Cell-culture laboratories that have outgrown shake flasks need a 10-litre stirred bioreactor vessel for the bench: double-walled glass, so that water from their control tower holds the culture's temperature while they watch it. The tower also supplies gas, cold water, 24 V and 5 V. One person sets up the vessel, sterilises it closed, then connects the lines. Runs last for weeks, so the culture must not dry out, and foam must be noticed without touching the liquid. Between runs everything that the culture touches is taken apart and washed.

The vessel takes three electrodes of 12 x 425 mm with PG13.5 heads, GL18 connectors for jacket water, and silicone hose. It also needs temperature and level sensing, feeding, inoculation by needle and harvesting.

We expect to sell 300 a year. It is a premium product: reliability and cleanability count for more than price. The maker builds laboratory apparatus and has a scientific glass shop. There is no budget for moulds or casting tools, and a few fitters assemble by hand.

| Need | Target or limit |
|---|---|
| Culture volume | 2.5 to 10 L, with at least 2 L of gas space |
| Stirring | up to 700 rpm |
| Bench space, complete | 350 x 320 mm, 800 mm high |
| Steriliser | steam at 121 °C; chamber 400 mm across, 800 mm high |
| Mass, empty | at most 25 kg; two people can carry it full |
| Opening for cleaning | at least 150 mm |
| Lid | opened and closed without tools |
| Gas | 1.5 L/min; at most 40 g of water lost a day |
| Pressure | normally vented; vessel and jacket bear 0.4 bar, also if the exhaust filter blocks |
| Left after harvest | at most 150 ml |
| Spare openings | at least 5, one of them for an electrode |

The designer's answer:

**What the brief asks of the structure**

Filled up to the lid, the unit weighs about 397 N: 22.1 kg of hardware (217 N) plus 180 N of culture and jacket water. Two handles therefore carry 200 N each. I size the pressure parts for 0.5 bar. Steam heats everything by about 100 K, and steel grows some five times as much as borosilicate glass. That difference decides the layout.

**1. A bore that gives the volume and admits a hand**

The bore is 190 mm, so a litre stands 35.3 mm high (1,000,000 / 28,353 mm²). Ten litres reach 410 mm above the bench. About 2.8 L remain under the lid before its fittings are counted. The mouth is 180 mm. The jacket is 240 mm outside, and the walls are 5 mm borosilicate 3.3. Water enters low and leaves high through tangential nozzles, so it swirls and pushes most of the air out.

**2. The glass hangs by its flange**

The obvious alternative stands the glass on the base and pulls the lid down with long rods. Over 515 mm and 100 K the steel would outgrow the glass by 515 x 12.7e-6 x 100 = 0.65 mm. That would take most of the 1 mm squeeze out of the lid's O-ring.

So a 304 collar on four 10 mm legs carries the 242 x 16 mm flange on an EPDM cushion. The clamp force runs from the lid through flange and cushion into the collar, so the jacket carries none of it. The bottom hangs 3 mm clear of the mat and of a rubber bumper ring.

The collar is a horseshoe with a 206 mm gap for the 200 mm neck, so the glass lifts and draws out forward. The price is about 120° of flange without support at the front. Two of the three studs stand at the ends of the cushion, so their pull goes nearly straight down into it.

**3. A hard stop sets the lid's seal**

If the nuts alone set the O-ring, its squeeze would depend on the user's hand. Instead the lid lands on a 3 mm PTFE liner. This leaves 4 mm for the 5 mm cord, a squeeze of 20%, and keeps the steel 0.5 mm off the glass.

At 0.5 bar the lid lifts with at most 0.05 x 37,050 mm² = 1,850 N. Three M6 hand nuts at 1.2 N m give about 3 x 1.2 / (0.2 x 0.006) = 3,000 N. The 1,150 N left must also squeeze the O-ring, whose force is to be measured. The studs are silvered against galling.

**4. An overhung shaft, with no bearing in the culture**

A steady bearing at the bottom would allow a thinner shaft, but it would rub in the culture and have to be found blind when the lid goes on. An overhung 8 mm shaft has only (8/12)⁴ = 20% of the stiffness of a 12 mm one. I use 12 mm in 316, on two 6901 bearings in a housing on the lid, with a dry-running double PTFE lip seal below. A well between seal and bearings drains outward through a hole that also shows a leak.

The estimated critical speed is 1,150 rpm with the lower hub flush with the shaft's end and the upper one a blade diameter above it.

The liquid stands about 1.9 bores high, so there are two impellers of 96 mm, each with three blades pitched at 25°. They pass the nearest electrode by 6.5 mm. Set screws let the user move them.

**5. The motor lifts off for the steam**

The motor gives 0.4 N m and 800 rpm. Its sleeve drops over the housing's spigot, and one hand screw locks it. The coupling jaws rise to points at 60°, so the halves turn into mesh under the motor's weight. One half is acetal, which runs dry on steel.

**6. Gas in, water kept**

Gas leaves a sintered tip under the lower impeller, 8 mm above the glass. Flats on the sparger's collar lie in a pocket of the lid and aim the bent pipe.

At 37 °C, 1.5 L/min carries away 1.5 x 1.44 m³ x 44 g/m³ = 95 g of water a day. A water-cooled condenser forces the exhaust through a 2 mm gap along the cold wall. It leans 25°, with its neck at the low side, so the condensate runs back. Gas rises through the 7 mm neck at 0.65 m/s. A relief valve opens at 0.35 bar if the filter blocks.

**7. Harvest and foam**

The harvest tube slides through an O-ring gland. A stop holds its end about 3.5 mm above the glass, which leaves about 110 ml.

Foam breaks an infrared beam between two cases that clamp on the legs. They slide until the beam is 481 mm up, well above the 10 L mark; whether it still reads through the mouth's tapered glass there is to be tested. The cases pull off before sterilising.

**Making 300 a year without moulds**

- Vessel: lathe-worked glass, annealed, flange ground, scale engraved. This asks for even walls and round corners.
- Headplate: turned from a plate blank, then drilled, tapped and milled. Land and liner dovetail are cut in one chucking.
- Base and collar: laser-cut 304; small holes and ledge are machined afterwards.
- Shaft, housing, glands, studs, plugs: turned, with thread reliefs.
- Handles, sparger pipe, condenser neck: bent.
- Condenser and impellers: TIG-welded, with spigots or a jig to locate the pieces.
- Feed and harvest tubes: vacuum-brazed, to leave no crevice.
- Mat, bumper ring, cushion, gaskets: cut from sheet.
- Sensor cases: printed in PA12 powder, which needs no tool.
- Bought: motor, bearings, seals, probes, relief valve, sparger tip, knobs, screws.

**Order of assembly**

1. Screw the legs to the base; add mat and bumper ring. Clamp the sensor cases on the legs.
2. Weld the handles to the collar; add cushion, pads and studs; set the collar on the legs.
3. Bring the glass in from the front and lower it.
4. Fit O-ring and liner to the lid, then housing, lip seal, shaft with bearings, top seal and coupling hub. Add the impellers.
5. Fit plugs, gland, feed port, harvest tube, sparger and condenser.
6. Lower the lid, tighten the nuts in turn, insert the probes.
7. Seat and lock the motor.

**Check against the brief**

- Volume: met; marks from 2 to 10 L, about 2.8 L of gas space before fittings, which in all take about 0.3 L; 2 L are asked. At 2.5 L the temperature probe dips only 22 mm, so its reading there needs checking. Between about 4.5 and 5.4 L the upper blades break the surface unless that impeller is moved.
- 700 rpm: to be tested. The motor can drive it if each impeller's power number stays below about 1, which leaves some torque for the seals. With both hubs pushed together at the bottom, the critical speed may fall to 1,020 rpm.
- Bench space: met, 310 x 284 x 714 mm of 350 x 320 x 800 mm.
- Steriliser: size met, about 338 mm across and 705 mm high without motor, in a chamber of 400 x 800 mm. Seals and joints at 121 °C: to be tested.
- Mass: met, 22.1 kg of 25 kg. Carrying it full: to be tested. A large hand measures about 95 mm and needs 95 + 20 = 115 mm; the handles give 2 x 66 - 10 = 122 mm inside. The legs' set screws enter through the collar's sides, clear of the handles.
- Opening: met, 180 mm against 150 mm.
- Lid without tools: met by the hand nuts; sealing at 1.2 N m is to be tested. The lid passes the handles with 6 mm a side, so it should still be lifted straight.
- Gas and water loss: to be tested. Near 10 L/min the neck would hold condensate back.
- 0.4 bar: to be tested for the vessel, not met for the jacket. I estimate 8 MPa in the glass at 0.5 bar, which is high for glass. The relief valve guards the vessel; the jacket depends on the tower's own limit. Should that fail, the glass could burst, so a relief valve in the jacket's water inlet must pass the pump's full flow below 0.4 bar. That flow has to be had from the tower's data, and the valve and its drain sized for it. At 0.4 bar the glass bears 8 x 0.4 / 0.5 = 6.4 MPa, only 9% under the 7 MPa usually allowed for borosilicate; as the 8 MPa is an estimate, strain gauges must confirm it in the pressure test.
- Harvest: met as drawn, about 110 ml left of 150 ml. Each millimetre adds about 20 ml, so the glass drawing must keep the floor from lying (150 - 110) / 20 = 2 mm deeper.
- Spare openings: met, seven where five are asked, two of them PG13.5.
- Connections: met, three PG13.5 ports with 12.4 mm holes, two GL18 necks, four feed tubes and a needle septum.
- Level sensing: only of overfilling. The probe ends 481 mm up, at about 12 L; to guard the 10 L mark it must be 481 - 410 = 71 mm longer.
- Runs of weeks: the lip seal's wear on the 316 shaft is to be tested for that long.
- Washing: not met for shaft and lip seal, which pressed-in seals and locked screws hold together. The user must be able to draw them from the housing.
- Known trap: if the lower hub is let down 4.4 mm past the shaft's end, its blades land on the sparger. The shaft needs a removable stop there before release.

**Not yet in the model that follows**

- Relief valve for the jacket: it holds up release.
- Longer level probe, stop for the lower hub, shaft and seal that the user can part.

design.py (build123d, millimetres) builds the pieces and their assembly, and ends with product, the parts list, where each made piece names the folder of its shop programs. Its other words: bodies: what moves as one, the first standing still; joins: how the copies of a body hold; joints: a tree, each at 0 in the pose drawn; after: joints that move first; holds_by: the pair that keeps a setting, or hand, or load; followers: pushed along until they touch; cables: drawn only; order: each copy with the way it comes from, and how far; show: about six seconds of the product at work; comes_out: pulls right out; pushed: stays until it is moved on; carries: the load of its use; yearly: how many are made in a year; spec: the ratings, loads, sizes and flows of such a product; tolerances: datums, sizes and fits that matter, by piece. Part 1 of 2:

FILE: design.py
"""Jacketed glass bioreactor vessel, 10 L, in its stand, with headplate, stirrer drive, condenser, probes and foam sensor."""
from math import asin, atan2, cos, degrees, radians, sin, tan

from build123d import *


# Stand
MAT_T, BASE_T, BASE_HOLE = 2, 8, 214
BASE_TOP = MAT_T + BASE_T
BASE_CORNER, BASE_KINK, BASE_FRONT = (146, 65), (90, 112), 142
SEAT_BORE = 160  # the glass hangs 3 clear of the ring, a bumper, so that its length is free
LEG_D, LEG_X, LEG_Y, LEG_PIN, LEG_TAP = 10, 134, 55, 8, 14
LEGS = [(sx * LEG_X, sy * LEG_Y) for sx in (-1, 1) for sy in (-1, 1)]
COLLAR_T, COLLAR_TOP, COLLAR_GAP, COLLAR_X = 10, 509, 206, 150
COLLAR_Z = COLLAR_TOP - COLLAR_T
COLLAR_SIDE = [(COLLAR_GAP / 2, -86), (124, -81), (COLLAR_X, -74), (COLLAR_X, -38), (137, -25), (137, 25), (COLLAR_X, 38), (COLLAR_X, 74), (124, 81)]
COLLAR_BACK, LEDGE_D, CUSHION_W, CUSHION_T = 142, 245, 6, 1.5  # the glass hangs on a cushion close to its neck
LEDGE_CHAMFER, PAD_PLAY = 1.5, 0.5  # the steel stands back from the neck's fillet, and behind the pads
LEG_SCREW_FACE = COLLAR_X - LEG_X  # the set screws stand square to the collar's sides, clear of the handles
HANDLE_D, HANDLE_Y, HANDLE_H, HANDLE_BEND = 10, 66, 61, 12  # 122 wide inside, for a large hand
PAD_R, PAD_W, PAD_H, PAD_SCREW, PAD_SINK = 132, 86, 12, (125, 23), 7.1
PAD_TURNS = (0, 55, 125, 180)
STUD_R, STUD_H, STUD_HEX, STUD_THREAD, STUD_TURNS = 128, 29, 9, 15, (-150, -30, 90)
NUT_STEM, NUT_STEM_H, NUT_D, NUT_H, NUT_WING, NUT_WING_H, NUT_TAP = 14, 10, 24, 30, 13, 14, 14

# Glass
BORE, GLASS_T, JACKET_D = 190, 5, 240
JACKET_Z, JACKET_TOP, SHOULDER_R, FLOOR_Z = 5, 448, 14, 49.5
CROWN_R, KNUCKLE_R = 400, 30  # dished bottoms
RIM_Z, FLANGE_D, FLANGE_T, MOUTH_D, MOUTH_L, MOUTH_TAPER = 520, 242, 16, 180, 35, 25  # a heavy flange on a heavy-walled mouth
FLANGE_FILLET = 5
FLANGE_Z = RIM_Z - FLANGE_T
LEDGE_Z = FLANGE_Z - 0.9 * CUSHION_T
NOZZLE_D, NOZZLE_BORE, NOZZLE_ROOT, NOZZLE_END, NOZZLE_THREAD = 17.8, 10, 33, 105, 14  # GL18 neck, 17.8 x 3
NOZZLES = [(-104, 426), (104, 66)]  # x and z of outlet and inlet
TICK_2L, TICK_PITCH, TICK_TURN, TICK_L = 128, 35.3, -103, 10

# Headplate; its fittings have their origin on its top face
LID_TOP, LID_D, LID_RIM, LID_LAND, LID_T, STUD_SLOT = 528, 278, 5, 7.5, 15, 6.6
LID_LAND_D, LID_SPIGOT = 222, MOUTH_D - 3
LINER_D, LINER_T, LINER_BARB = 240, 3, 0.6
LID_RING, LID_CORD, LID_GROOVE, LID_GROOVE_W, LID_GROOVE_H = 200, 5, 204, 6.6, 3.5  # 50 Shore A; 2% of stretch keeps the ring in its groove
SQUEEZE = 0.8  # of its cord is left to an O-ring
M10, M16, M20, M30 = (10, 1, 1.5), (16, 2, 2), (20, 1.5, 2), (30, 1.5, 2)  # ISO metric ports: thread, pitch, O-ring cord
PG_D, PG_PITCH, PG_DEEP, PG_TAP, PG_THREAD, PG_CORD = 20.4, 1.41, 12, 9.8, 7.5, 2.5  # PG13.5 port
PROBE_D, PROBE_HOLE, PROBE_L = 12, 12.4, 425  # 12 mm electrode
CONDENSER_AT, FEED_AT, SPARGER_AT, HARVEST_AT = (-46, 55), (-14, -72), (-40, -53), (-60, -26)
SEPTUM_AT, LEVEL_AT, PT1000_AT = (-5, 46), (-5, -37), (21, -54)
PH_AT, OXYGEN_AT, TURBIDITY_AT = (52, 31), (55, -28), (77, 3)
PLUGS = [(-44, 26), (-39, -15), (31, -24), (20, 37), (58, 54)]
RELIEF_AT = (28, 67)
PG_PLUGS = [(-65, -2), (-7, 76)]
POSTS = [(-24, 122), (24, 122)]
PORTS = [((0, 0), M30), (CONDENSER_AT, M16), (FEED_AT, M20), *[(at, M10) for at in (HARVEST_AT, SEPTUM_AT, LEVEL_AT, PT1000_AT, RELIEF_AT, *PLUGS)]]
PG_PORTS = [PH_AT, OXYGEN_AT, TURBIDITY_AT, *PG_PLUGS]
HEX, STUB, PLUG_H = 16, 12, 8
PG_PLUG_D, PG_PLUG_H, PG_PLUG_FLATS, PG_PLUG_FLATS_H, PG_COLLAR, PG_PLUG_FLANGE, PG_RELIEF = 20, 11, 17, 6, 18, 23, 2.5
POST_D, POST_H, POST_FLATS, POST_WING_H, POST_STUB, POST_SOCKET, POST_THREAD = 16, 13, 11, 8, 6, 10, (5, 0.5)
GLAND_FLANGE, GLAND_THREAD, GLAND_H, GLAND_CORD, GLAND_POCKET, NOSE = 4, 12, 15, 1.5, 2, 2
FERRULE_D, FERRULE_LAND, FERRULE_H, FERRULE_CONE = 10.4, 1.5, 5.5, 20
GLAND_NUT_Z, GLAND_NUT_HEX, GLAND_NUT_H, GLAND_NUT_TAP = 6, 15, 23, 8
HARVEST_D, HARVEST_WALL, HARVEST_TOP, GLAND_BORE = 6, 1, 43, 6.2
HARVEST_END, HARVEST_STOP_D, HARVEST_STOP_Z, HARVEST_SOCKET = 59, 8, 23, 28  # on its stop the tube ends 3.5 above the glass
LEAD_IN, LEAD_ANGLE, LEAD_NOSE, LEAD_BLEND = 1.5, 15, 0.2, 2  # length, angle and edge radii of the tube's lead-ins, ISO 3601-2
SEPTUM_D, SEPTUM_T, SEPTUM_SEAT, SEPTUM_THREAD, NEEDLE_BORE = 14, 3, 13, 16, 5
SEPTUM_FLANGE, SEPTUM_CAP_D, SEPTUM_CAP_Z, SEPTUM_CAP_H, SEPTUM_CAP_TAP, SEPTUM_WINDOW, SEPTUM_HEX, SEPTUM_CAP_FLATS_H = 4, 21, 5.5, 12, 8, 7, 19, 8
FEED_D, FEED_H, FEED_STUB, FEED_CIRCLE = 28, 11, 14, 11
FEED_TUBE, FEED_BORE, FEED_TOP, FEED_END = 4.5, 2, 25, -22
SPARGER_D, SPARGER_WALL, SPARGER_Z, SPARGER_BEND, SPARGER_REACH, SPARGER_TURN = 8, 1, 66, 16, 52, 18
SPARGER_HOLE, SPARGER_SOCKET, SPARGER_FOOT, SPARGER_RING_Z, SPARGER_TOP = 12, -19, -24, -8, 24
SPARGER_BORE, SPARGER_THREAD = 4.5, (-4, 10)  # shoulder and tip of its M10 x 1
KEY_D, KEY_FLATS, KEY_H, KEY_Z, KEY_POCKET = 18, 14, 5, -12.5, (20, 14.2, 3.5)  # its collar is keyed in the lid's underside
TIP_D, TIP_L, TIP_SOCKET = 11, 30, 4

# Condenser, along its own leaning axis
LEAN, NECK_D, NECK_WALL, NECK_RISE, NECK_RUN, NECK_BEND, NECK_OFFSET = 25, 10, 1.5, 28, 26, 20, 7
FOOT_HEX, FOOT_H, FOOT_STUB, FOOT_FLOOR, FOOT_RING, NECK_SOCKET = 24, 9.5, 14, 2.5, (8, 1.5), 5
UNION_HEX, UNION_HEX_Z, UNION_TOP = 13, 10, 16
UNION_THREAD, UNION_Z, UNION_COLLAR, UNION_WEB = (14, 1), 5, 12.8, 1
SHELL_D, SHELL_WALL, SHELL_L, CAP_T, CAP_STEP, BOSS_D, BOSS_H = 32, 1.5, 104, 3, 2, 15, 7
CORE_D, CORE_WALL, FINGER_D, FINGER_END, FINGER_HOLE_Z = 25, 1, 19, -90, -9
NIPPLE_ZS, NIPPLE_D, NIPPLE_BORE, NIPPLE_HOLE, NIPPLE_L = (14, 94), 7, 4, 6.1, 16  # coolant, at the back
EXHAUST_D, EXHAUST_BORE, EXHAUST_L = 9, 6, 17

# Drive, from the headplate's top face
HOUSING_D, HOUSING_H, SPIGOT_D, SPIGOT_TOP, HOUSING_SCREW_Z, HOUSING_SCREW_TURN = 40, 25, 30, 56, 20, -134
LOCK_THREAD, LOCK_RUN_OUT = (5, 0.8), 2  # its tip bears in a groove of the housing's spigot
LOCK_Z, LOCK_GROOVE, LOCK_HEAD, LOCK_HEAD_H, LOCK_WING_H, LOCK_SHANK = 33, 27.6, 16, 12, 7, 11
BEARING_D, BEARING_W, BEARING_ZS, BEARING_LAND = 24, 6, (5, 43), 20.5  # 6901
SEAL_D, SEAL_W, SEAL_DEPTH, CLIP_GROOVE, CLIP_SLOT = 22, 7, 7.5, 11.5, 1.1  # lip seal 12 x 22 x 7, DIN 471 12 x 1
TOP_SEAL_W, THROAT_D, WELL_Z, WEEP_D = 5, 13, 1, 3  # the well between lip seal and bearings drains to the outside
SHAFT_D, SHAFT_END, TANG_D, TANG_FLAT, FLAT_L = 12, 87, 8, 3.5, 8
HUB_D, HUB_L, HUB_GAP = 22, 10, 16.5  # jaw coupling
JAWS, JAW_BORE, JAW_FLANK, JAW_ROOF, JAW_SLOPE, JAW_PLAY = 5, 14, 10, 6, 60, 0.15
TANG_Z = SPIGOT_TOP + 1
SHAFT_TOP = TANG_Z + HUB_L
MOTOR_HUB_Z = SHAFT_TOP + HUB_GAP
SLEEVE_D, SLEEVE_STEP, SLEEVE_NECK, MOTOR_FLANGE_T = 41, 57, 36, 4
MOTOR_Z, MOTOR_D, MOTOR_L, MOTOR_PILOT, MOTOR_CIRCLE = 97, 58, 89, 25, 48
IMPELLERS = [(112, -95), (233, -142)]  # height and turn
IMPELLER_D, BLADE_T, BLADE_PITCH, BLADE_SPAN, BLADE_ROOT, BLADE_TAB = 96, 1.5, 25, 104, 20, 13
IMPELLER_HEX, IMPELLER_DISC, IMPELLER_NECK, IMPELLER_BORE, IMPELLER_CLAMP = 27, 10, 19, 12.05, (10, 22)

# Foam sensor, an infrared beam from one case to the other; a case's origin lies between two legs, and +x points to the glass
SENSOR_Z, CASE_FRONT, CASE_BACK, CASE_W, CASE_H, CASE_WALL = 364, -17, 8, 64, 36, 2.5
ARM_FRONT, ARM_H, ARM_END, KNOB_STUD = -11, 21, 68, 16
KNOB_SEAT = LEG_Y + LEG_D / 2 + KNOB_STUD
ARM_BOSS = KNOB_SEAT - 1.2  # the knob lands here once it has sprung the hook by 1, and can't break it
KNOB_D, KNOB_H, KNOB_RIBS = 26, 16, 24
LAMPS, SOCKET_AT, SOCKET_L, WINDOW_Y, WINDOW_D = [(8.5, 8), (-8.5, 8)], (-4, -16), 20, -14, 12
BOARD_X, BOARD_T, BOARD_W, BOARD_LOW, BOARD_HIGH, BOARD_SCREW_Y, COVER_T = -10.5, 1.6, 57, -10.5, 14.5, 24.5, 3
COVER_SEAT, WIRE_PADS = 1.5, [(-8 + 2.54 * k, -7) for k in range(3)]
GASKET_T, GASKET_W, GASKET_ROOM, REBATE = 2, 2, 1.4, 1.2

BELOW, ABOVE = (Align.CENTER, Align.CENTER, Align.MAX), (Align.CENTER, Align.CENTER, Align.MIN)
CUT = Mode.SUBTRACT


def polar(r, turn):
    return r * cos(radians(turn)), r * sin(radians(turn))


def turned(*profile, mode=Mode.ADD):
    """Revolves corners (diameter, z) about Z into the part being built."""
    with BuildPart() as body:
        with BuildSketch(Plane.XZ):
            with BuildLine():
                Polyline(*dict.fromkeys((d / 2, z) for d, z in profile), close=True)
            make_face()
        revolve(axis=Axis.Z)
    add(body.part, mode=mode)


def barrel(d, z0, z1, low=0, high=0, mode=Mode.ADD):
    """A round step from z0 up to z1, its low and high edges chamfered; a negative chamfer flares, as at a bore's mouth."""
    turned((0, z0), (d - 2 * low, z0), (d, z0 + abs(low)), (d, z1 - abs(high)), (d - 2 * high, z1), (0, z1), mode=mode)


def stub(d, pitch, shoulder, tip):
    """A male thread from a shoulder to its tip, with relief and lead-in."""
    way, root = (1 if tip > shoulder else -1), d - 1.6 * pitch
    relief = shoulder + way * 2 * pitch
    turned((0, shoulder), (root, shoulder), (root, relief), (d, relief), (d, tip - way * 0.7 * pitch), (d - 1.4 * pitch, tip), (0, tip))


def barb(d, root, tip):
    """A hose nipple with one crest of diameter d."""
    crest = tip - 0.4 * (tip - root)
    turned((0, root), (d - 1, root), (d - 1, crest - 1), (d, crest - 1), (d, crest), (d - 1, tip), (0, tip))


def hexagon(flats, z0, z1):
    """A hexagon with its corners turned off."""
    with BuildPart() as body:
        with BuildSketch(Plane.XY.offset(z0)):
            RegularPolygon(flats / 2, 6, major_radius=False)
        extrude(amount=z1 - z0)
        barrel(1.16 * flats, z0, z1, 0.09 * flats, 0.09 * flats, mode=Mode.INTERSECT)
    add(body.part)


def wings(width, z0, root=0):
    """Two flats along X from z0 upward, for fingers or a spanner."""
    with BuildPart() as waste:
        with BuildSketch(Plane.YZ):
            with Locations((width / 2 + 10, z0 + 20), (-width / 2 - 10, z0 + 20)):
                RectangleRounded(20, 40, root) if root else Rectangle(20, 40)
        extrude(amount=20, both=True)
    add(waste.part, mode=CUT)


def tapped(d, pitch, mouth, depth):
    """A blind tapped hole that goes up from its mouth, drilled two pitches deeper."""
    core, end = d - pitch, mouth + depth + 2 * pitch
    turned((0, mouth), (d, mouth), (d, mouth + depth), (core, mouth + depth), (core, end), (0, end + 0.18 * core), mode=CUT)


def radial(turn, r, z):
    """A place at radius r whose z points away from the axis."""
    return Rot(0, 0, turn) * Pos(r, 0, z) * Rot(0, 90, 0)


def tube(d, wall, z0, z1):
    with BuildPart() as body:
        barrel(d, z0, z1)
        barrel(d - 2 * wall, z0, z1, mode=CUT)
    return body.part


def bent(d, wall, radius, corners):
    """Rod or tube along corners (x, z), which starts upright."""
    with BuildPart() as body:
        with BuildLine(Plane.XZ):
            FilletPolyline(*corners, radius=radius)
        with BuildSketch(Plane.XY.offset(corners[0][1])):
            with Locations((corners[0][0], 0)):
                Circle(d / 2)
                if wall:
                    Circle(d / 2 - wall, mode=CUT)
        sweep()
    return body.part


# ---- Stand
def base_outline():
    with BuildSketch() as outline:
        with BuildLine():
            Polyline((BASE_KINK[0], -BASE_KINK[1]), (BASE_CORNER[0], -BASE_CORNER[1]), BASE_CORNER, BASE_KINK)
            mirror(about=Plane.YZ)
            for side in (-1, 1):
                ThreePointArc((-BASE_KINK[0], side * BASE_KINK[1]), (0, side * BASE_FRONT), (BASE_KINK[0], side * BASE_KINK[1]))
        make_face()
        fillet(outline.vertices().filter_by(lambda v: abs(v.X) > LEG_X), 3)
    return outline.sketch


def make_base():
    with BuildPart() as base:
        with BuildSketch():
            add(base_outline())
            Circle(BASE_HOLE / 2, mode=CUT)
        extrude(amount=BASE_T)
        with Locations(*LEGS):
            barrel(6.6, 0, BASE_T, low=-3.5, mode=CUT)  # ISO 10642 M6 from below
    return base.part


def make_mat():
    with BuildPart() as mat:
        with BuildSketch():
            add(base_outline())
            with Locations(*LEGS):
                Circle(7, mode=CUT)  # the screws pass
        extrude(amount=MAT_T)
    return mat.part


def make_seat_ring():
    return tube(BASE_HOLE - 0.4, (BASE_HOLE - 0.4 - SEAT_BORE) / 2, 0, BASE_T)


def make_leg():
    length = COLLAR_Z - BASE_TOP
    with BuildPart() as leg:
        barrel(LEG_D, 0, length, low=0.3)
        barrel(LEG_PIN - 0.06, length, length + COLLAR_T, high=0.5)
        tapped(6, 1, 0, LEG_TAP)
    return leg.part


LEG_SCREWS = [Pos(*at) * radial(turn, 0, COLLAR_T / 2) for at, turn in zip(LEGS, (180, 180, 0, 0))]
PAD_SCREWS = [Rot(0, 0, turn) * Pos(PAD_SCREW[0], side * PAD_SCREW[1]) for turn in PAD_TURNS for side in (-1, 1)]
STUDS = [polar(STUD_R, turn) for turn in STUD_TURNS]


def make_collar():
    """A horseshoe, open to the front, that carries the glass by its flange."""
    gap, (back_x, back_y) = COLLAR_GAP / 2, COLLAR_SIDE[-1]
    with BuildPart() as collar:
        with BuildSketch():
            with BuildLine():
                Polyline((gap, 0), *COLLAR_SIDE)
                mirror(about=Plane.YZ)
                ThreePointArc((-back_x, back_y), (0, COLLAR_BACK), (back_x, back_y))
                ThreePointArc((-gap, 0), (0, gap), (gap, 0))
            make_face()
            with GridLocations(2 * COLLAR_X, 2 * HANDLE_Y, 2, 2):
                Circle(HANDLE_D / 2 + 0.05, mode=CUT)
        extrude(amount=COLLAR_T)
        barrel(LEDGE_D, LEDGE_Z - COLLAR_Z, COLLAR_T, mode=CUT)
        barrel(COLLAR_GAP, 0, LEDGE_Z - COLLAR_Z, high=-LEDGE_CHAMFER, mode=CUT)
        for places, d in ((LEGS, LEG_PIN), (STUDS, 6), (PAD_SCREWS, 3)):
            with Locations(*places):
                Hole(d / 2)
        with Locations(*LEG_SCREWS):
            Cylinder(2.5, LEG_SCREW_FACE + 1, align=ABOVE, mode=CUT)
    return collar.part


def make_cushion():
    with BuildPart() as cushion:
        with BuildSketch():
            Circle(LEDGE_D / 2 - 0.5)
            with Locations((0, -LEDGE_D / 2)):
                SlotCenterToCenter(LEDGE_D, COLLAR_GAP + 2 * CUSHION_W, rotation=90, mode=Mode.INTERSECT)
                SlotCenterToCenter(LEDGE_D, COLLAR_GAP, rotation=90, mode=CUT)
        extrude(amount=CUSHION_T)
    return cushion.part


HANDLE_PATH = [(-HANDLE_Y, 0), (-HANDLE_Y, HANDLE_H), (HANDLE_Y, HANDLE_H), (HANDLE_Y, 0)]


def make_handle():
    return bent(HANDLE_D, 0, HANDLE_BEND, HANDLE_PATH)


def make_flange_pad():
    """Centres the flange by its ground rim, and keeps it off the steel; the lid stays 2 above it."""
    with BuildPart() as pad:
        with BuildSketch():
            Circle(PAD_R)
            Circle(FLANGE_D / 2 + PAD_PLAY, mode=CUT)
            Rectangle(PAD_R, PAD_W, align=(Align.MIN, Align.CENTER), mode=Mode.INTERSECT)
        extrude(amount=PAD_H)
        with Locations(*[(PAD_SCREW[0], side * PAD_SCREW[1]) for side in (-1, 1)]):
            barrel(3.4, 0, PAD_H, high=(3.4 - PAD_SINK) / 2, mode=CUT)
    return pad.part


def make_stud():
    with BuildPart() as stud:
        stub(6, 1, 0, -COLLAR_T)
        hexagon(STUD_HEX, 0, 3)
        barrel(6, 3, STUD_H, high=0.7)
    return stud.part


def make_hand_nut():
    with BuildPart() as nut:
        barrel(NUT_STEM, 0, NUT_STEM_H, low=0.5)
        barrel(NUT_D, NUT_STEM_H, NUT_H, low=1, high=2)
        wings(NUT_WING, NUT_H - NUT_WING_H, root=4)
        tapped(6, 1, 0, NUT_TAP)
    return nut.part


# ---- Glass
def dished(r, z0, z1, grow=0):
    """Half section of a round room with a dished bottom; grow moves its faces outward."""
    r, z0, crown = r + grow, z0 - grow, CROWN_R + grow
    with BuildSketch() as half:
        with BuildLine():
            dish = CenterArc((0, z0 + crown), crown, -90, degrees(asin(r / crown)))
            Polyline(dish @ 1, (r, z1), (0, z1), (0, z0))
        make_face()
        fillet(half.vertices().group_by(Axis.X)[-1].sort_by(Axis.Y)[0], KNUCKLE_R + grow)
    return half.sketch


def corners_at(sketch, z):
    return sketch.vertices().filter_by(lambda v: abs(v.Y - z) < 0.01 and v.X > 1).sort_by(Axis.X)


def vessel_sections():
    """Half sections of the outside, the culture room and the jacket's room."""
    neck = BORE / 2 + GLASS_T
    with BuildSketch() as outside:
        add(dished(JACKET_D / 2, JACKET_Z, JACKET_TOP))
        with Locations((0, JACKET_TOP)):
            Rectangle(neck, FLANGE_Z - JACKET_TOP, align=Align.MIN)
        with Locations((0, FLANGE_Z)):
            Rectangle(FLANGE_D / 2, FLANGE_T, align=Align.MIN)
        fillet(corners_at(outside, JACKET_TOP)[-1], SHOULDER_R)
        fillet(corners_at(outside, JACKET_TOP)[0], GLASS_T)
        fillet(corners_at(outside, FLANGE_Z)[0], FLANGE_FILLET)
        fillet([corners_at(outside, z)[-1] for z in (FLANGE_Z, RIM_Z)], 2)
    with BuildSketch() as room:
        add(dished(BORE / 2, FLOOR_Z, RIM_Z + 1))
        mouth, low = MOUTH_D / 2, RIM_Z - MOUTH_L
        Polygon((BORE / 2, low - MOUTH_TAPER), (BORE / 2, RIM_Z + 1), (mouth + 2, RIM_Z + 1), (mouth, RIM_Z - 1), (mouth, low), align=None, mode=CUT)
        fillet(corners_at(room, low) + corners_at(room, low - MOUTH_TAPER), KNUCKLE_R)
    with BuildSketch() as jacket:
        add(dished(JACKET_D / 2, JACKET_Z, JACKET_TOP - GLASS_T, -GLASS_T))
        add(dished(BORE / 2, FLOOR_Z, RIM_Z, GLASS_T), mode=CUT)
        fillet(corners_at(jacket, JACKET_TOP - GLASS_T)[-1], SHOULDER_R - GLASS_T)
        fillet(corners_at(jacket, JACKET_TOP - GLASS_T)[0], GLASS_T)
    return outside.sketch, room.sketch, jacket.sketch


def make_vessel():
    outside, *rooms = vessel_sections()
    nozzles = [Location((x, 0, z), (-90, 0, 0)) for x, z in NOZZLES]  # tangential, so that the water swirls
    with BuildPart() as vessel:
        revolve(Plane.XZ * outside, Axis.Z)
        with Locations(*nozzles):
            barrel(NOZZLE_D, NOZZLE_ROOT, NOZZLE_END)
        for room in rooms:
            revolve(Plane.XZ * room, Axis.Z, mode=CUT)
        with Locations(*nozzles):
            barrel(NOZZLE_BORE, NOZZLE_ROOT, NOZZLE_END, mode=CUT)
        with Locations(*[radial(TICK_TURN, JACKET_D / 2 - 0.25, TICK_2L + k * TICK_PITCH) for k in range(9)]):
            Box(1, TICK_L, 1, align=ABOVE, mode=CUT)  # 2 to 10 litres
    return vessel.part


# ---- Headplate and fittings
def seal_seat(size):
    """Diameter and depth of the counterbore for a port's O-ring."""
    d, _, cord = size
    return d + 2.7 * cord, SQUEEZE * cord


def headplate_disc():
    with BuildPart() as disc:
        barrel(LID_D, -LID_RIM, 0, 0.5, 0.5)
        turned((0, -LID_LAND), (LID_LAND_D, -LID_LAND), (LID_LAND_D - 2 * LINER_BARB, -LID_RIM), (0, -LID_RIM))  # a dovetail for the liner
        barrel(LID_SPIGOT, -LID_T, -LID_LAND, low=2)  # centres in the glass
    return disc.part


def make_headplate():
    with BuildPart() as lid:
        add(headplate_disc())
        add(tube(LID_GROOVE + 2 * LID_GROOVE_W, LID_GROOVE_W, -LID_LAND, LID_GROOVE_H - LID_LAND), mode=CUT)
        for at, size in PORTS:
            seat, deep = seal_seat(size)
            with Locations(at):
                CounterBoreHole(size[0] / 2, seat / 2, deep)
        with Locations(*PG_PORTS):
            CounterBoreHole(PROBE_HOLE / 2, (PG_D - PG_PITCH) / 2, PG_DEEP)
            Hole(PG_D / 2, PG_TAP)
        with BuildSketch(Plane.XY.offset(KEY_Z)):
            with Locations(SPARGER_AT):
                RectangleRounded(*KEY_POCKET, rotation=SPARGER_TURN)
        extrude(amount=-LID_T, mode=CUT)
        with Locations(SPARGER_AT):
            barrel(SPARGER_HOLE, KEY_Z, 0, low=-0.8, mode=CUT)
        with Locations(*POSTS):
            Hole(2.5)
        with BuildSketch():
            with Locations(*[Rot(0, 0, turn) for turn in STUD_TURNS]):
                SlotCenterPoint((LID_D / 2, 0), (STUD_R - 0.5, 0), STUD_SLOT)
        extrude(amount=-LID_T, mode=CUT)
    return lid.part


def make_lid_liner():
    """The nuts clamp the lid on the glass through this ring, which alone sets the O-ring's squeeze and keeps the steel 0.5 off the rim."""
    mouth = LID_LAND_D - 2 * LINER_BARB + 0.1
    flare = 2 * LINER_BARB / (LID_LAND - LID_RIM)
    with BuildPart() as liner:
        turned((mouth + 0.6, 0), (LINER_D, 0), (LINER_D, -LINER_T), (mouth + flare * LINER_T, -LINER_T), (mouth + flare * 0.4, -0.4))
    return liner.part


def make_plug():
    with BuildPart() as plug:
        hexagon(HEX, 0, PLUG_H)
        stub(*M10[:2], 0, -STUB)
    return plug.part


PG_RING_TOP = SQUEEZE * PG_CORD - PG_DEEP


def pg_thread():
    """PG13.5 thread, and the collar that presses the O-ring on the port's floor."""
    barrel(PG_D, -PG_THREAD, 0, low=1)
    barrel(PG_COLLAR, PG_RING_TOP, -PG_THREAD)


def make_pg_plug():
    """Its flange lands on the lid when the O-ring is squeezed."""
    with BuildPart() as plug:
        pg_thread()
        add(tube(PG_D, (PG_D - PG_COLLAR) / 2, -PG_RELIEF, 0), mode=CUT)
        barrel(PG_PLUG_FLANGE, 0, 2, high=0.5)
        barrel(PG_PLUG_D, 2, PG_PLUG_H, high=1.5)
        barrel(PROBE_D, -LID_T, PG_RING_TOP, low=0.5)
        wings(PG_PLUG_FLATS, PG_PLUG_H - PG_PLUG_FLATS_H)
    return plug.part


def make_earth_post():
    """Takes a 2 mm plug: one earths the lid, the other closes the level probe's circuit."""
    with BuildPart() as post:
        barrel(POST_D, 0, POST_H, high=2)
        stub(*POST_THREAD, 0, -POST_STUB)
        wings(POST_FLATS, POST_H - POST_WING_H, root=3)
        barrel(2, POST_H - POST_SOCKET, POST_H, mode=CUT)
    return post.part


GLAND_SEAT = HARVEST_D + 2 * SQUEEZE * GLAND_CORD


def make_gland():
    """Its O-ring seals the tube also while that slides."""
    with BuildPart() as gland:
        hexagon(HEX, 0, GLAND_FLANGE)
        stub(*M10[:2], 0, -STUB)
        stub(GLAND_THREAD, 1, GLAND_FLANGE, GLAND_H - NOSE)
        barrel(GLAND_THREAD - 1.4, GLAND_H - NOSE, GLAND_H)
        Hole(GLAND_BORE / 2)
        barrel(GLAND_SEAT, GLAND_H - GLAND_POCKET, GLAND_H, high=-0.3, mode=CUT)
    return gland.part


GLAND_CEILING, GLAND_NUT_TOP = GLAND_H + 2, GLAND_NUT_Z + GLAND_NUT_H
FERRULE_TAPER = 2 * tan(radians(FERRULE_CONE))
GLAND_CONE_END = GLAND_H + FERRULE_LAND + (FERRULE_D - GLAND_BORE) / FERRULE_TAPER


def make_gland_nut():
    """Its cone closes the ferrule on the tube."""
    top = GLAND_NUT_Z + GLAND_NUT_HEX
    mouth = GLAND_BORE + FERRULE_TAPER * (GLAND_CONE_END - GLAND_CEILING)
    with BuildPart() as nut:
        hexagon(HEX, GLAND_NUT_Z, top)
        barrel(GLAND_THREAD, top, GLAND_NUT_TOP, high=1)
        barrel(GLAND_THREAD - 1, GLAND_NUT_Z, GLAND_CEILING, mode=CUT)
        barrel(GLAND_THREAD, GLAND_NUT_Z, GLAND_NUT_Z + GLAND_NUT_TAP, mode=CUT)
        turned((0, GLAND_CEILING), (mouth, GLAND_CEILING), (GLAND_BORE, GLAND_CONE_END), (GLAND_BORE, GLAND_NUT_TOP), (0, GLAND_NUT_TOP), mode=CUT)
        barrel(HARVEST_STOP_D + 0.4, HARVEST_STOP_Z, GLAND_NUT_TOP, mode=CUT)
    return nut.part


def make_harvest_tube():
    """The rounded cone at its foot opens the gland's O-ring without cutting it. Both ends are alike, so that it can't be brazed in upside down."""
    foot, top, r = HARVEST_END - LID_TOP, HARVEST_SOCKET, HARVEST_D / 2
    bore, tip = r - HARVEST_WALL, r - LEAD_IN * tan(radians(LEAD_ANGLE))
    with BuildPart() as dip:
        with BuildSketch(Plane.XZ) as wall:
            Polygon((bore, foot), (tip, foot), (r, foot + LEAD_IN), (r, top - LEAD_IN), (tip, top), (bore, top), align=None)
            fillet(wall.vertices().group_by(Axis.X)[-1], LEAD_BLEND)
            fillet(wall.vertices().group_by(Axis.X)[1], LEAD_NOSE)
        revolve(axis=Axis.Z)
    return dip.part


def make_harvest_nipple():
    """For 6 mm hose. Its collar sinks into the gland nut, and stops the tube short of the glass."""
    with BuildPart() as nipple:
        barrel(HARVEST_STOP_D, HARVEST_STOP_Z, GLAND_NUT_TOP)
        barb(HARVEST_D + 1, GLAND_NUT_TOP, HARVEST_TOP)
        barrel(HARVEST_D - 2 * HARVEST_WALL, HARVEST_STOP_Z, HARVEST_TOP, mode=CUT)
        barrel(HARVEST_D + 0.1, HARVEST_STOP_Z, HARVEST_SOCKET, mode=CUT)
    return nipple.part


def make_septum_port():
    with BuildPart() as port:
        hexagon(SEPTUM_HEX, 0, SEPTUM_FLANGE)
        stub(*M10[:2], 0, -STUB)
        stub(SEPTUM_THREAD, 1, SEPTUM_FLANGE, SEPTUM_SEAT - NOSE)
        barrel(SEPTUM_THREAD - 1.4, SEPTUM_SEAT - NOSE, SEPTUM_SEAT)
        Hole(NEEDLE_BORE / 2)
    return port.part


def make_septum():
    with BuildPart() as septum:
        barrel(SEPTUM_D, 0, SEPTUM_T)
    return septum.part


SEPTUM_CEILING = SEPTUM_SEAT + SQUEEZE * SEPTUM_T


def make_septum_cap():
    with BuildPart() as cap:
        barrel(SEPTUM_CAP_D, SEPTUM_CAP_Z, SEPTUM_CAP_Z + SEPTUM_CAP_H, 0.5, 1.5)
        barrel(SEPTUM_THREAD - 1, SEPTUM_CAP_Z, SEPTUM_CEILING, mode=CUT)
        barrel(SEPTUM_THREAD, SEPTUM_CAP_Z, SEPTUM_CAP_Z + SEPTUM_CAP_TAP, mode=CUT)
        Hole(SEPTUM_WINDOW / 2)
        wings(SEPTUM_HEX, SEPTUM_CAP_Z + SEPTUM_CAP_H - SEPTUM_CAP_FLATS_H)
    return cap.part


FEED_HOLES = [polar(FEED_CIRCLE / 2, 61 + 90 * k) for k in range(4)]
FEED_KEY = radial(-130, FEED_D / 2, 7)


def make_feed_port():
    with BuildPart() as port:
        barrel(FEED_D, 0, FEED_H, 0.5, 1)
        add(tube(FEED_D, 1, 2, 3.5), mode=CUT)
        stub(*M20[:2], 0, -FEED_STUB)
        with Locations(*FEED_HOLES):
            Hole(FEED_TUBE / 2 + 0.05)
        with Locations(FEED_KEY):
            Hole(1.5, 3)  # for a pin spanner
    return port.part


def make_feed_tube():
    with BuildPart() as feed:
        barrel(FEED_TUBE, FEED_END, FEED_TOP - 10)
        barb(FEED_TUBE, FEED_TOP - 10, FEED_TOP)
        Hole(FEED_BORE / 2)
    return feed.part


def make_sparger_head():
    """Goes through the lid from below; the flats of its collar aim the bent pipe, and hold it against the nut."""
    with BuildPart() as head:
        barrel(KEY_D, KEY_Z - KEY_H, KEY_Z)
        wings(KEY_FLATS, KEY_Z - KEY_H)
        barrel(SPARGER_HOLE - 1, SPARGER_FOOT, KEY_Z - KEY_H)
        barrel(SPARGER_HOLE - 0.1, KEY_Z, SPARGER_THREAD[0], high=0.5)
        add(tube(SPARGER_HOLE, SQUEEZE * 1.5, SPARGER_RING_Z - 1, SPARGER_RING_Z + 1), mode=CUT)
        barrel(M10[0], *SPARGER_THREAD, high=0.7)
        barb(SPARGER_D - 0.5, SPARGER_THREAD[1], SPARGER_TOP)
        Hole(SPARGER_BORE / 2)
        barrel(SPARGER_D + 0.1, SPARGER_FOOT, SPARGER_SOCKET, mode=CUT)
    return head.part


SPARGER_PATH = [(0, SPARGER_SOCKET), (0, SPARGER_Z - LID_TOP), (SPARGER_REACH, SPARGER_Z - LID_TOP)]


def make_sparger_pipe():
    return bent(SPARGER_D, SPARGER_WALL, SPARGER_BEND, SPARGER_PATH)


# ---- Condenser
FOOT_SEAT = (FOOT_RING[0] + 2.3 * FOOT_RING[1], FOOT_FLOOR - SQUEEZE * FOOT_RING[1])
UNION_TAP_Z = UNION_Z - 0.8


def make_condenser_foot():
    """Stays in the lid. The neck's collar lies on its floor and O-ring, turned any way."""
    with BuildPart() as foot:
        hexagon(FOOT_HEX, 0, FOOT_H)
        stub(*M16[:2], 0, -FOOT_STUB)
        Hole(NECK_D / 2 - NECK_WALL)
        barrel(UNION_THREAD[0], UNION_TAP_Z, FOOT_H, mode=CUT)
        barrel(UNION_THREAD[0] - UNION_THREAD[1], FOOT_FLOOR, FOOT_H, mode=CUT)
        barrel(*FOOT_SEAT, FOOT_FLOOR, mode=CUT)
    return foot.part


def make_condenser_collar():
    with BuildPart() as collar:
        barrel(UNION_COLLAR, FOOT_FLOOR, UNION_Z, low=0.2)
        Hole(NECK_D / 2 - NECK_WALL)
        barrel(NECK_D + 0.1, FOOT_FLOOR + UNION_WEB, UNION_Z, mode=CUT)
    return collar.part


def make_condenser_nut():
    """A hollow screw, captive on the neck, that clamps the collar down; five turns free the condenser."""
    with BuildPart() as nut:
        with BuildSketch(Plane.XY.offset(UNION_HEX_Z)):
            RegularPolygon(UNION_HEX / 2, 6, major_radius=False)
            Circle(UNION_THREAD[0] / 2, mode=Mode.INTERSECT)
        extrude(amount=UNION_TOP - UNION_HEX_Z)
        barrel(UNION_THREAD[0], UNION_Z, UNION_HEX_Z, low=0.7)
        Hole(NECK_D / 2 + 0.15)
    return nut.part


NECK_END = (NECK_RUN * sin(radians(LEAN)), NECK_RISE + NECK_RUN * cos(radians(LEAN)))
NECK_PATH = [(0, FOOT_FLOOR + UNION_WEB), (0, NECK_RISE), NECK_END]


def make_condenser_neck():
    return bent(NECK_D, NECK_WALL, NECK_BEND, NECK_PATH)


SHELL_BORE, CORE_BORE = SHELL_D - 2 * SHELL_WALL, CORE_D - 2 * CORE_WALL
SHELL_TOP = CAP_T + SHELL_L
LUG_X, LUG_D, LUG_H = -10, 8, 3


def make_condenser_bottom():
    """The neck enters at the low side, so that all condensate runs back."""
    with BuildPart() as cap:
        barrel(SHELL_D, 0, CAP_T, 0.5, 0.5)
        barrel(SHELL_BORE - 0.1, CAP_T, CAP_T + CAP_STEP)
        barrel(CORE_D + 0.1, CAP_T, CAP_T + CAP_STEP, mode=CUT)
        with Locations((LUG_X, 0)):
            barrel(LUG_D, -LUG_H, 0)
        with Locations((NECK_OFFSET, 0)):
            barrel(BOSS_D, -BOSS_H, 0)
            Hole(NECK_D / 2 - NECK_WALL)
            barrel(NECK_D + 0.1, -BOSS_H, NECK_SOCKET - BOSS_H, mode=CUT)
    return cap.part


def make_condenser_core():
    return tube(CORE_D, CORE_WALL, CAP_T, SHELL_TOP - CAP_T)


FINGER_HOLE = radial(0, FINGER_D / 2, FINGER_HOLE_Z)


def make_condenser_top():
    """Its finger drives the gas along the cooled wall, in a gap of 2."""
    with BuildPart() as cap:
        barrel(FINGER_D, FINGER_END, -CAP_T - CAP_STEP, low=3)
        barrel(CORE_BORE - 0.1, -CAP_T - CAP_STEP, -CAP_T, low=0.5)
        barrel(SHELL_BORE - 0.1, -CAP_T, 0)
        barrel(BOSS_D, 0, BOSS_H, high=0.5)
        barb(EXHAUST_D, BOSS_H, BOSS_H + EXHAUST_L)
        barrel(EXHAUST_BORE, FINGER_HOLE_Z, BOSS_H + EXHAUST_L, mode=CUT)
        with Locations(FINGER_HOLE):
            Hole(EXHAUST_BORE / 2 + 0.25, FINGER_D)
    return cap.part


NIPPLES = [radial(-90, SHELL_D / 2, z) for z in NIPPLE_ZS]


def make_condenser_shell():
    with BuildPart() as shell:
        barrel(SHELL_D, CAP_T, SHELL_TOP, high=0.5)
        Hole(SHELL_BORE / 2)
        with Locations(*NIPPLES):
            Hole(NIPPLE_HOLE / 2, 2 * SHELL_WALL)
    return shell.part


def make_coolant_nipple():
    with BuildPart() as nipple:
        barrel(NIPPLE_HOLE - 0.1, -SHELL_WALL, 0)
        barrel(NIPPLE_D + 1, 0, 3)
        barb(NIPPLE_D, 3, NIPPLE_L)
        Hole(NIPPLE_BORE / 2)
    return nipple.part


# ---- Drive
HOUSING_SCREW, HOUSING_KEY = radial(HOUSING_SCREW_TURN, HOUSING_D / 2, HOUSING_SCREW_Z), radial(60, HOUSING_D / 2, 10)
HOUSING_WEEP = radial(105, HOUSING_D / 2, WELL_Z + WEEP_D / 2)


def make_bearing_housing():
    with BuildPart() as housing:
        stub(*M30[:2], 0, -LID_T)
        barrel(HOUSING_D, 0, HOUSING_H, 0.5, 0.5)
        barrel(SPIGOT_D - 0.06, HOUSING_H, SPIGOT_TOP, high=1)
        add(tube(SPIGOT_D, (SPIGOT_D - LOCK_GROOVE) / 2, LOCK_Z - 3, LOCK_Z + 3), mode=CUT)
        Hole(THROAT_D / 2)
        barrel(BEARING_LAND, WELL_Z, SPIGOT_TOP, mode=CUT)
        barrel(BEARING_D, BEARING_ZS[0], SPIGOT_TOP, high=-0.5, mode=CUT)
        barrel(SEAL_D, -LID_T, SEAL_DEPTH - LID_T, low=-0.5, mode=CUT)
        with Locations(HOUSING_SCREW):
            Hole(2.5, HOUSING_D / 4)
        with Locations(HOUSING_KEY):
            Hole(2, 4)  # for a pin spanner
        with Locations(HOUSING_WEEP):
            Hole(WEEP_D / 2, HOUSING_D / 4 + 1)
    return housing.part


def make_bearing_spacer():
    return tube(BEARING_D - 0.1, (BEARING_D - 0.1 - BEARING_LAND) / 2, BEARING_ZS[0] + BEARING_W, BEARING_ZS[1])


CLIP_ZS = (BEARING_ZS[0] - CLIP_SLOT, BEARING_ZS[1] + BEARING_W)


def make_shaft():
    with BuildPart() as shaft:
        barrel(SHAFT_D, SHAFT_END - LID_TOP, TANG_Z, 1, 0.8)
        barrel(TANG_D - 0.03, TANG_Z, SHAFT_TOP, high=0.5)
        for z in CLIP_ZS:
            add(tube(SHAFT_D, (SHAFT_D - CLIP_GROOVE) / 2, z, z + CLIP_SLOT), mode=CUT)
        with Locations((TANG_FLAT + 1, 0, SHAFT_TOP - FLAT_L)):
            Box(2, TANG_D, HUB_L, align=ABOVE, mode=CUT)
    return shaft.part


HUB_SCREW = radial(0, HUB_D / 2, -HUB_L / 2)


def hub_blank():
    with BuildPart() as blank:
        barrel(HUB_D, -HUB_L, JAW_FLANK + JAW_ROOF, low=0.5)
        Hole(TANG_D / 2)
        barrel(JAW_BORE, 0, JAW_FLANK + JAW_ROOF, mode=CUT)
    return blank.part


def jaw_hub(hole):
    """Half of the coupling. The roofs of its jaws rise to points, so that the motor turns into mesh under its own weight."""
    half = 90 / JAWS
    with BuildPart() as jaw:
        with BuildSketch():
            with Locations((JAW_PLAY / sin(radians(half)), 0)):
                Polygon((0, 0), polar(HUB_D, -half), polar(HUB_D, half), align=None)
        extrude(amount=JAW_FLANK)
        extrude(jaw.faces().sort_by(Axis.Z)[-1], JAW_ROOF, taper=90 - JAW_SLOPE)
    with BuildPart() as hub:
        barrel(2 * HUB_D, -HUB_L, 0)
        with PolarLocations(0, JAWS, start_angle=half):
            add(jaw.part)
        add(hub_blank(), mode=Mode.INTERSECT)
        with Locations(HUB_SCREW):
            Hole(hole / 2, HUB_D / 2)
    return hub.part


def make_coupling_hub():
    return jaw_hub(4)


def make_motor_hub():
    """Acetal, which gives and runs dry on the steel jaws; its set screw sits in an insert."""
    return jaw_hub(5)


MOTOR_SCREWS = [polar(MOTOR_CIRCLE / 2, 90 * k) for k in range(4)]
LOCK_HOLE = radial(180, SLEEVE_D / 2, LOCK_Z)


def make_motor_sleeve():
    flange = MOTOR_Z - MOTOR_FLANGE_T
    with BuildPart() as sleeve:
        barrel(SLEEVE_D, HOUSING_H, SLEEVE_STEP, 0.5, (SLEEVE_D - SLEEVE_NECK) / 2)
        barrel(SLEEVE_NECK, SLEEVE_STEP, flange)
        barrel(MOTOR_D, flange, MOTOR_Z, low=0.5)
        Hole(MOTOR_PILOT / 2)
        barrel(SPIGOT_D, HOUSING_H, TANG_Z, low=-1, mode=CUT)
        with Locations(*MOTOR_SCREWS):
            barrel(3.4, flange, MOTOR_Z, mode=CUT)
        with Locations(LOCK_HOLE):
            Hole(LOCK_THREAD[0] / 2, SLEEVE_D / 4)
    return sleeve.part


def make_lock_screw():
    with BuildPart() as screw:
        barrel(LOCK_THREAD[0], -LOCK_SHANK, 0, low=0.6)
        barrel(LOCK_HEAD, 0, LOCK_HEAD_H, 1, 1.5)
        wings(POST_FLATS, LOCK_HEAD_H - LOCK_WING_H, root=3)
    return screw.part


IMPELLER_SCREW = radial(90, IMPELLER_HEX / 2, sum(IMPELLER_CLAMP) / 2)


def make_impeller_hub():
    with BuildPart() as hub:
        hexagon(IMPELLER_HEX, -IMPELLER_DISC / 2, IMPELLER_DISC / 2)
        barrel(IMPELLER_NECK, 0, IMPELLER_CLAMP[1])
        hexagon(IMPELLER_HEX, *IMPELLER_CLAMP)
        Hole(IMPELLER_BORE / 2)
        with Locations(IMPELLER_SCREW):
            Hole(2.5, IMPELLER_HEX / 2)
    return hub.part


def make_blade():
    with BuildPart() as blade:
        with BuildSketch() as flat:
            Polygon((0, 0), polar(IMPELLER_D, -BLADE_SPAN / 2), polar(IMPELLER_D, BLADE_SPAN / 2), align=None)
            Circle(IMPELLER_D / 2, mode=Mode.INTERSECT)
            Circle(BLADE_ROOT, mode=CUT)
            fillet(flat.vertices(), 2)
            with Locations((IMPELLER_HEX / 2, 0)):
                Rectangle(BLADE_ROOT, BLADE_TAB, align=(Align.MIN, Align.CENTER))
        extrude(amount=BLADE_T / 2, both=True)
    return blade.part


# ---- Foam sensor
ROOM_W, ROOM_H = CASE_W - 2 * CASE_WALL, CASE_H - 2 * CASE_WALL
OPENING_W, OPENING_H, GASKET_X = ROOM_W + 2 * REBATE, ROOM_H + 2 * REBATE, CASE_BACK - COVER_T - GASKET_ROOM
BOARD_SCREWS = [(side * BOARD_SCREW_Y, 0) for side in (-1, 1)]
ARM_ENDS = [radial(90 * side, 0, 0) for side in (-1, 1)]


def across(x):
    return Plane.YZ.offset(x)

def make_emitter_case():
    """The shell with its two arms, which hook on the legs."""
    with BuildPart() as shell:
        with BuildSketch(across(CASE_FRONT)) as face:
            Polygon((0, -CASE_H / 2), (CASE_W / 2, -CASE_H / 2), (CASE_W / 2 + 8, -ARM_H / 2), (ARM_END, -ARM_H / 2), (ARM_END, ARM_H / 2),
                    (CASE_W / 2 + 3, ARM_H / 2), (CASE_W / 2 + 1, CASE_H / 2), (0, CASE_H / 2), align=None)
            mirror(about=Plane.YZ)
            fillet(face.vertices().filter_by(lambda v: abs(v.X) > 1), 3)
        extrude(amount=CASE_BACK - CASE_FRONT)
        with BuildSketch() as plan:
            Polygon((CASE_BACK, 0), (CASE_BACK, ARM_END + 1), (ARM_FRONT, ARM_END + 1), (ARM_FRONT, CASE_W / 2 + 12), (CASE_FRONT, CASE_W / 2 - 1), (CASE_FRONT, 0), align=None)
            mirror(about=Plane.XZ)
            fillet(plan.vertices().filter_by(lambda v: 1 < abs(v.Y) < LEG_Y), 6)
        extrude(amount=CASE_H, both=True, mode=Mode.INTERSECT)
        fillet(shell.edges().filter_by(lambda e: e.bounding_box().max.X < ARM_FRONT + 0.1 and e.bounding_box().size.Y > 0.01), 1.5)
        with BuildSketch(across(CASE_BACK)):
            RectangleRounded(ROOM_W, ROOM_H, 2)
        extrude(amount=CASE_FRONT + CASE_WALL - CASE_BACK, mode=CUT)
        with BuildSketch(across(CASE_BACK)):
            RectangleRounded(OPENING_W, OPENING_H, 3)
        extrude(amount=GASKET_X - CASE_BACK, mode=CUT)
        with Locations(across(0)):
            with Locations(*BOARD_SCREWS):
                barrel(8, CASE_FRONT + 1, BOARD_X)
                barrel(4, CASE_FRONT + 1.5, BOARD_X, mode=CUT)
        with Locations(*ARM_ENDS):
            barrel(13, ARM_END, ARM_BOSS, high=0.5)
            barrel(5.6, LEG_Y, ARM_BOSS, mode=CUT)
            barrel(6, ARM_BOSS - 8, ARM_BOSS, mode=CUT)
        with BuildSketch():
            with Locations((0, LEG_Y)):
                Circle(LEG_D / 2 + 0.2)  # the seat into which the knob presses the leg
            with Locations((CASE_BACK, LEG_Y + 0.5)):
                SlotCenterToCenter(2 * CASE_BACK, LEG_D + 0.6)  # the legs spring 0.2 over its lip
            mirror(about=Plane.XZ)
        extrude(amount=CASE_H, both=True, mode=CUT)
        with Locations(SOCKET_AT):
            barrel(8.4, -CASE_H / 2, -ROOM_H / 2, mode=CUT)
    return shell.part


def make_sensor_case():
    with BuildPart() as shell:
        add(make_emitter_case())
        with Locations(across(CASE_FRONT)):
            with Locations(*LAMPS):
                Hole(1.6, CASE_WALL)
    return shell.part


def make_case_cover():
    """Built along z, which is the case's x; its pillars clamp the board."""
    with BuildPart() as cover:
        with BuildSketch(Plane.XY.offset(CASE_BACK)):
            RectangleRounded(OPENING_W - 0.6, OPENING_H - 0.6, 2.7)
        extrude(amount=-COVER_T)
        with Locations(*BOARD_SCREWS):
            barrel(8, BOARD_X + BOARD_T, CASE_BACK)
            Hole(1.7)
            barrel(6, COVER_SEAT, CASE_BACK, mode=CUT)
        with Locations((WINDOW_Y, 0, CASE_BACK)):
            CounterBoreHole(WINDOW_D / 2 - 1, WINDOW_D / 2 + 0.25, 2, COVER_T)
    return cover.part


def make_cover_gasket():
    """Closed-cell foam, which keeps spills from the board."""
    with BuildPart() as gasket:
        with BuildSketch():
            RectangleRounded(OPENING_W, OPENING_H, 3)
            RectangleRounded(OPENING_W - 2 * GASKET_W, OPENING_H - 2 * GASKET_W, 1, mode=CUT)
        extrude(amount=GASKET_T / 2, both=True)
    return gasket.part


def make_board(lamps=()):
    with BuildPart() as board:
        with BuildSketch():
            with Locations((0, (BOARD_LOW + BOARD_HIGH) / 2)):
                Rectangle(BOARD_W, BOARD_HIGH - BOARD_LOW)
            with Locations(*BOARD_SCREWS):
                Circle(1.6, mode=CUT)
            for x, y in lamps:
                with Locations((x - 1.27, y), (x + 1.27, y)):
                    Circle(0.45, mode=CUT)
            with Locations(*WIRE_PADS):
                Circle(0.5, mode=CUT)
        extrude(amount=BOARD_T)
    return board.part


# ---- Bought parts
def screw(d, length, head=None):
    """A socket screw: "cap", "button", "countersunk", or a set screw."""
    top = {"cap": d, "button": 0.55 * d}.get(head, 0)
    with BuildPart() as body:
        barrel(d, -length, 0, low=0.12 * d)
        if head == "countersunk":
            barrel(2.24 * d, -0.62 * d, 0, low=0.62 * d)
        elif head:
            barrel(1.85 * d, 0, top, high=0.3 * d if head == "button" else 0.1 * d)
        with BuildSketch(Plane.XY.offset(top)):
            RegularPolygon((0.33 if head else 0.25) * d, 6, major_radius=False)
        extrude(amount=-0.4 * d, mode=CUT)
    return body.part


def o_ring(bore, cord):
    with BuildPart() as ring:
        Torus((bore + cord) / 2, cord / 2)
    return ring.part


def make_nut(d, flats, height):
    with BuildPart() as nut:
        hexagon(flats, 0, height)
        Hole(d / 2)
    return nut.part


def make_sparger_tip():
    with BuildPart() as tip:
        barrel(TIP_D, -TIP_SOCKET, TIP_L, high=1)
        barrel(SPARGER_D + 0.1, -TIP_SOCKET, 0, mode=CUT)
        barrel(SPARGER_D - 2 * SPARGER_WALL, 0, TIP_L - 2, mode=CUT)
    return tip.part


def make_bearing_outer():
    with BuildPart() as ring:
        add(tube(BEARING_D, (BEARING_D - BEARING_LAND) / 2, 0, BEARING_W))
        add(tube(BEARING_LAND, 2.3, 0.3, BEARING_W - 0.3))
    return ring.part


def make_lip_seal():
    """One lip against pressure and one against suction, with no spring; either face may go first."""
    side = [(SEAL_D, 0), (19, 0), (14, 2), (13.2, 0.3), (SHAFT_D, 0.3), (SHAFT_D, 2)]
    with BuildPart() as seal:
        turned(*side, (14, SEAL_W / 2), *[(d, SEAL_W - z) for d, z in side[::-1]])
    return seal.part


def make_top_seal():
    """Shuts the housing, flush with its top, against the autoclave's condensate; the bearing's grease wets its lip."""
    w = TOP_SEAL_W
    with BuildPart() as seal:
        turned((BEARING_D, 0), (BEARING_D, w), (21, w), (21, 1.5), (16, 1.5), (17, w - 0.5), (14.5, w - 0.5), (SHAFT_D, w - 1.5), (14.5, 1.5), (SHAFT_D, 0))
    return seal.part


def make_ferrule():
    tip = FERRULE_D - FERRULE_TAPER * (FERRULE_H - FERRULE_LAND)
    with BuildPart() as ferrule:
        turned((HARVEST_D, 0), (FERRULE_D, 0), (FERRULE_D, FERRULE_LAND), (tip, FERRULE_H), (HARVEST_D, FERRULE_H))
        Box(FERRULE_D, 0.8, FERRULE_H, align=(Align.MIN, Align.CENTER, Align.MIN), mode=CUT)
    return ferrule.part


def make_relief_valve():
    with BuildPart() as valve:
        stub(*M10[:2], 0, -STUB)
        hexagon(HEX, 0, PLUG_H)
        barrel(15, PLUG_H, 34, high=1)
        barrel(5, -STUB, PLUG_H, mode=CUT)
        with Locations(*[radial(90 * k, 7.5, 16) for k in range(4)]):
            Hole(2, 3)
    return valve.part


def make_circlip():
    with BuildPart() as clip:
        with BuildSketch():
            Circle(CLIP_GROOVE / 2 + 1.6)
            with Locations((0, -7)):
                Rectangle(9, 2.4)
            Circle(CLIP_GROOVE / 2, mode=CUT)
            Rectangle(3.3, 10, align=(Align.CENTER, Align.MAX), mode=CUT)
        extrude(amount=1)
    return clip.part


MOTOR_SOCKET = radial(60, MOTOR_D / 2, 20)  # for windings and Hall sensors


def make_motor():
    with BuildPart() as motor:
        barrel(MOTOR_D, 0, MOTOR_L, high=1)
        barrel(MOTOR_PILOT - 0.05, -2, 0)
        with Locations(MOTOR_SOCKET):
            barrel(12, -7, 1, mode=CUT)
        barrel(TANG_D + 0.05, -2, 40, mode=CUT)
        with Locations(*MOTOR_SCREWS):
            barrel(3, 0, 8, mode=CUT)
    return motor.part


def make_motor_socket():
    with BuildPart() as socket:
        barrel(12, -4, 12)
        hexagon(14, 0, 3)
        barrel(9, 4, 12, mode=CUT)
    return socket.part


def make_motor_shaft():
    with BuildPart() as shaft:
        barrel(TANG_D - 0.02, MOTOR_HUB_Z - MOTOR_Z, 39.9)
        with Locations((TANG_FLAT + 1, 0, MOTOR_HUB_Z - MOTOR_Z)):
            Box(2, TANG_D, HUB_L, align=ABOVE, mode=CUT)
    return shaft.part


def probe_stem():
    barrel(PROBE_D, PG_RING_TOP - PROBE_L, PG_RING_TOP, low=2)


def make_optical_probe(height):
    with BuildPart() as probe:
        probe_stem()
        pg_thread()
        hexagon(15, -2, 13)
        barrel(17, 13, height - 11, high=1)
        barrel(12, height - 11, height)
        barrel(10, height - 8, height, mode=CUT)
    return probe.part


def make_ph_glass():
    with BuildPart() as glass:
        probe_stem()
    return glass.part


def make_ph_head():
    with BuildPart() as head:
        pg_thread()
        hexagon(17, -2, 19)
    return head.part


def make_ph_plug():
    with BuildPart() as plug:
        for d, z0, z1 in ((10, 19, 25), (6, 25, 30), (1.5, 30, 35)):
            barrel(d, z0, z1)
    return plug.part
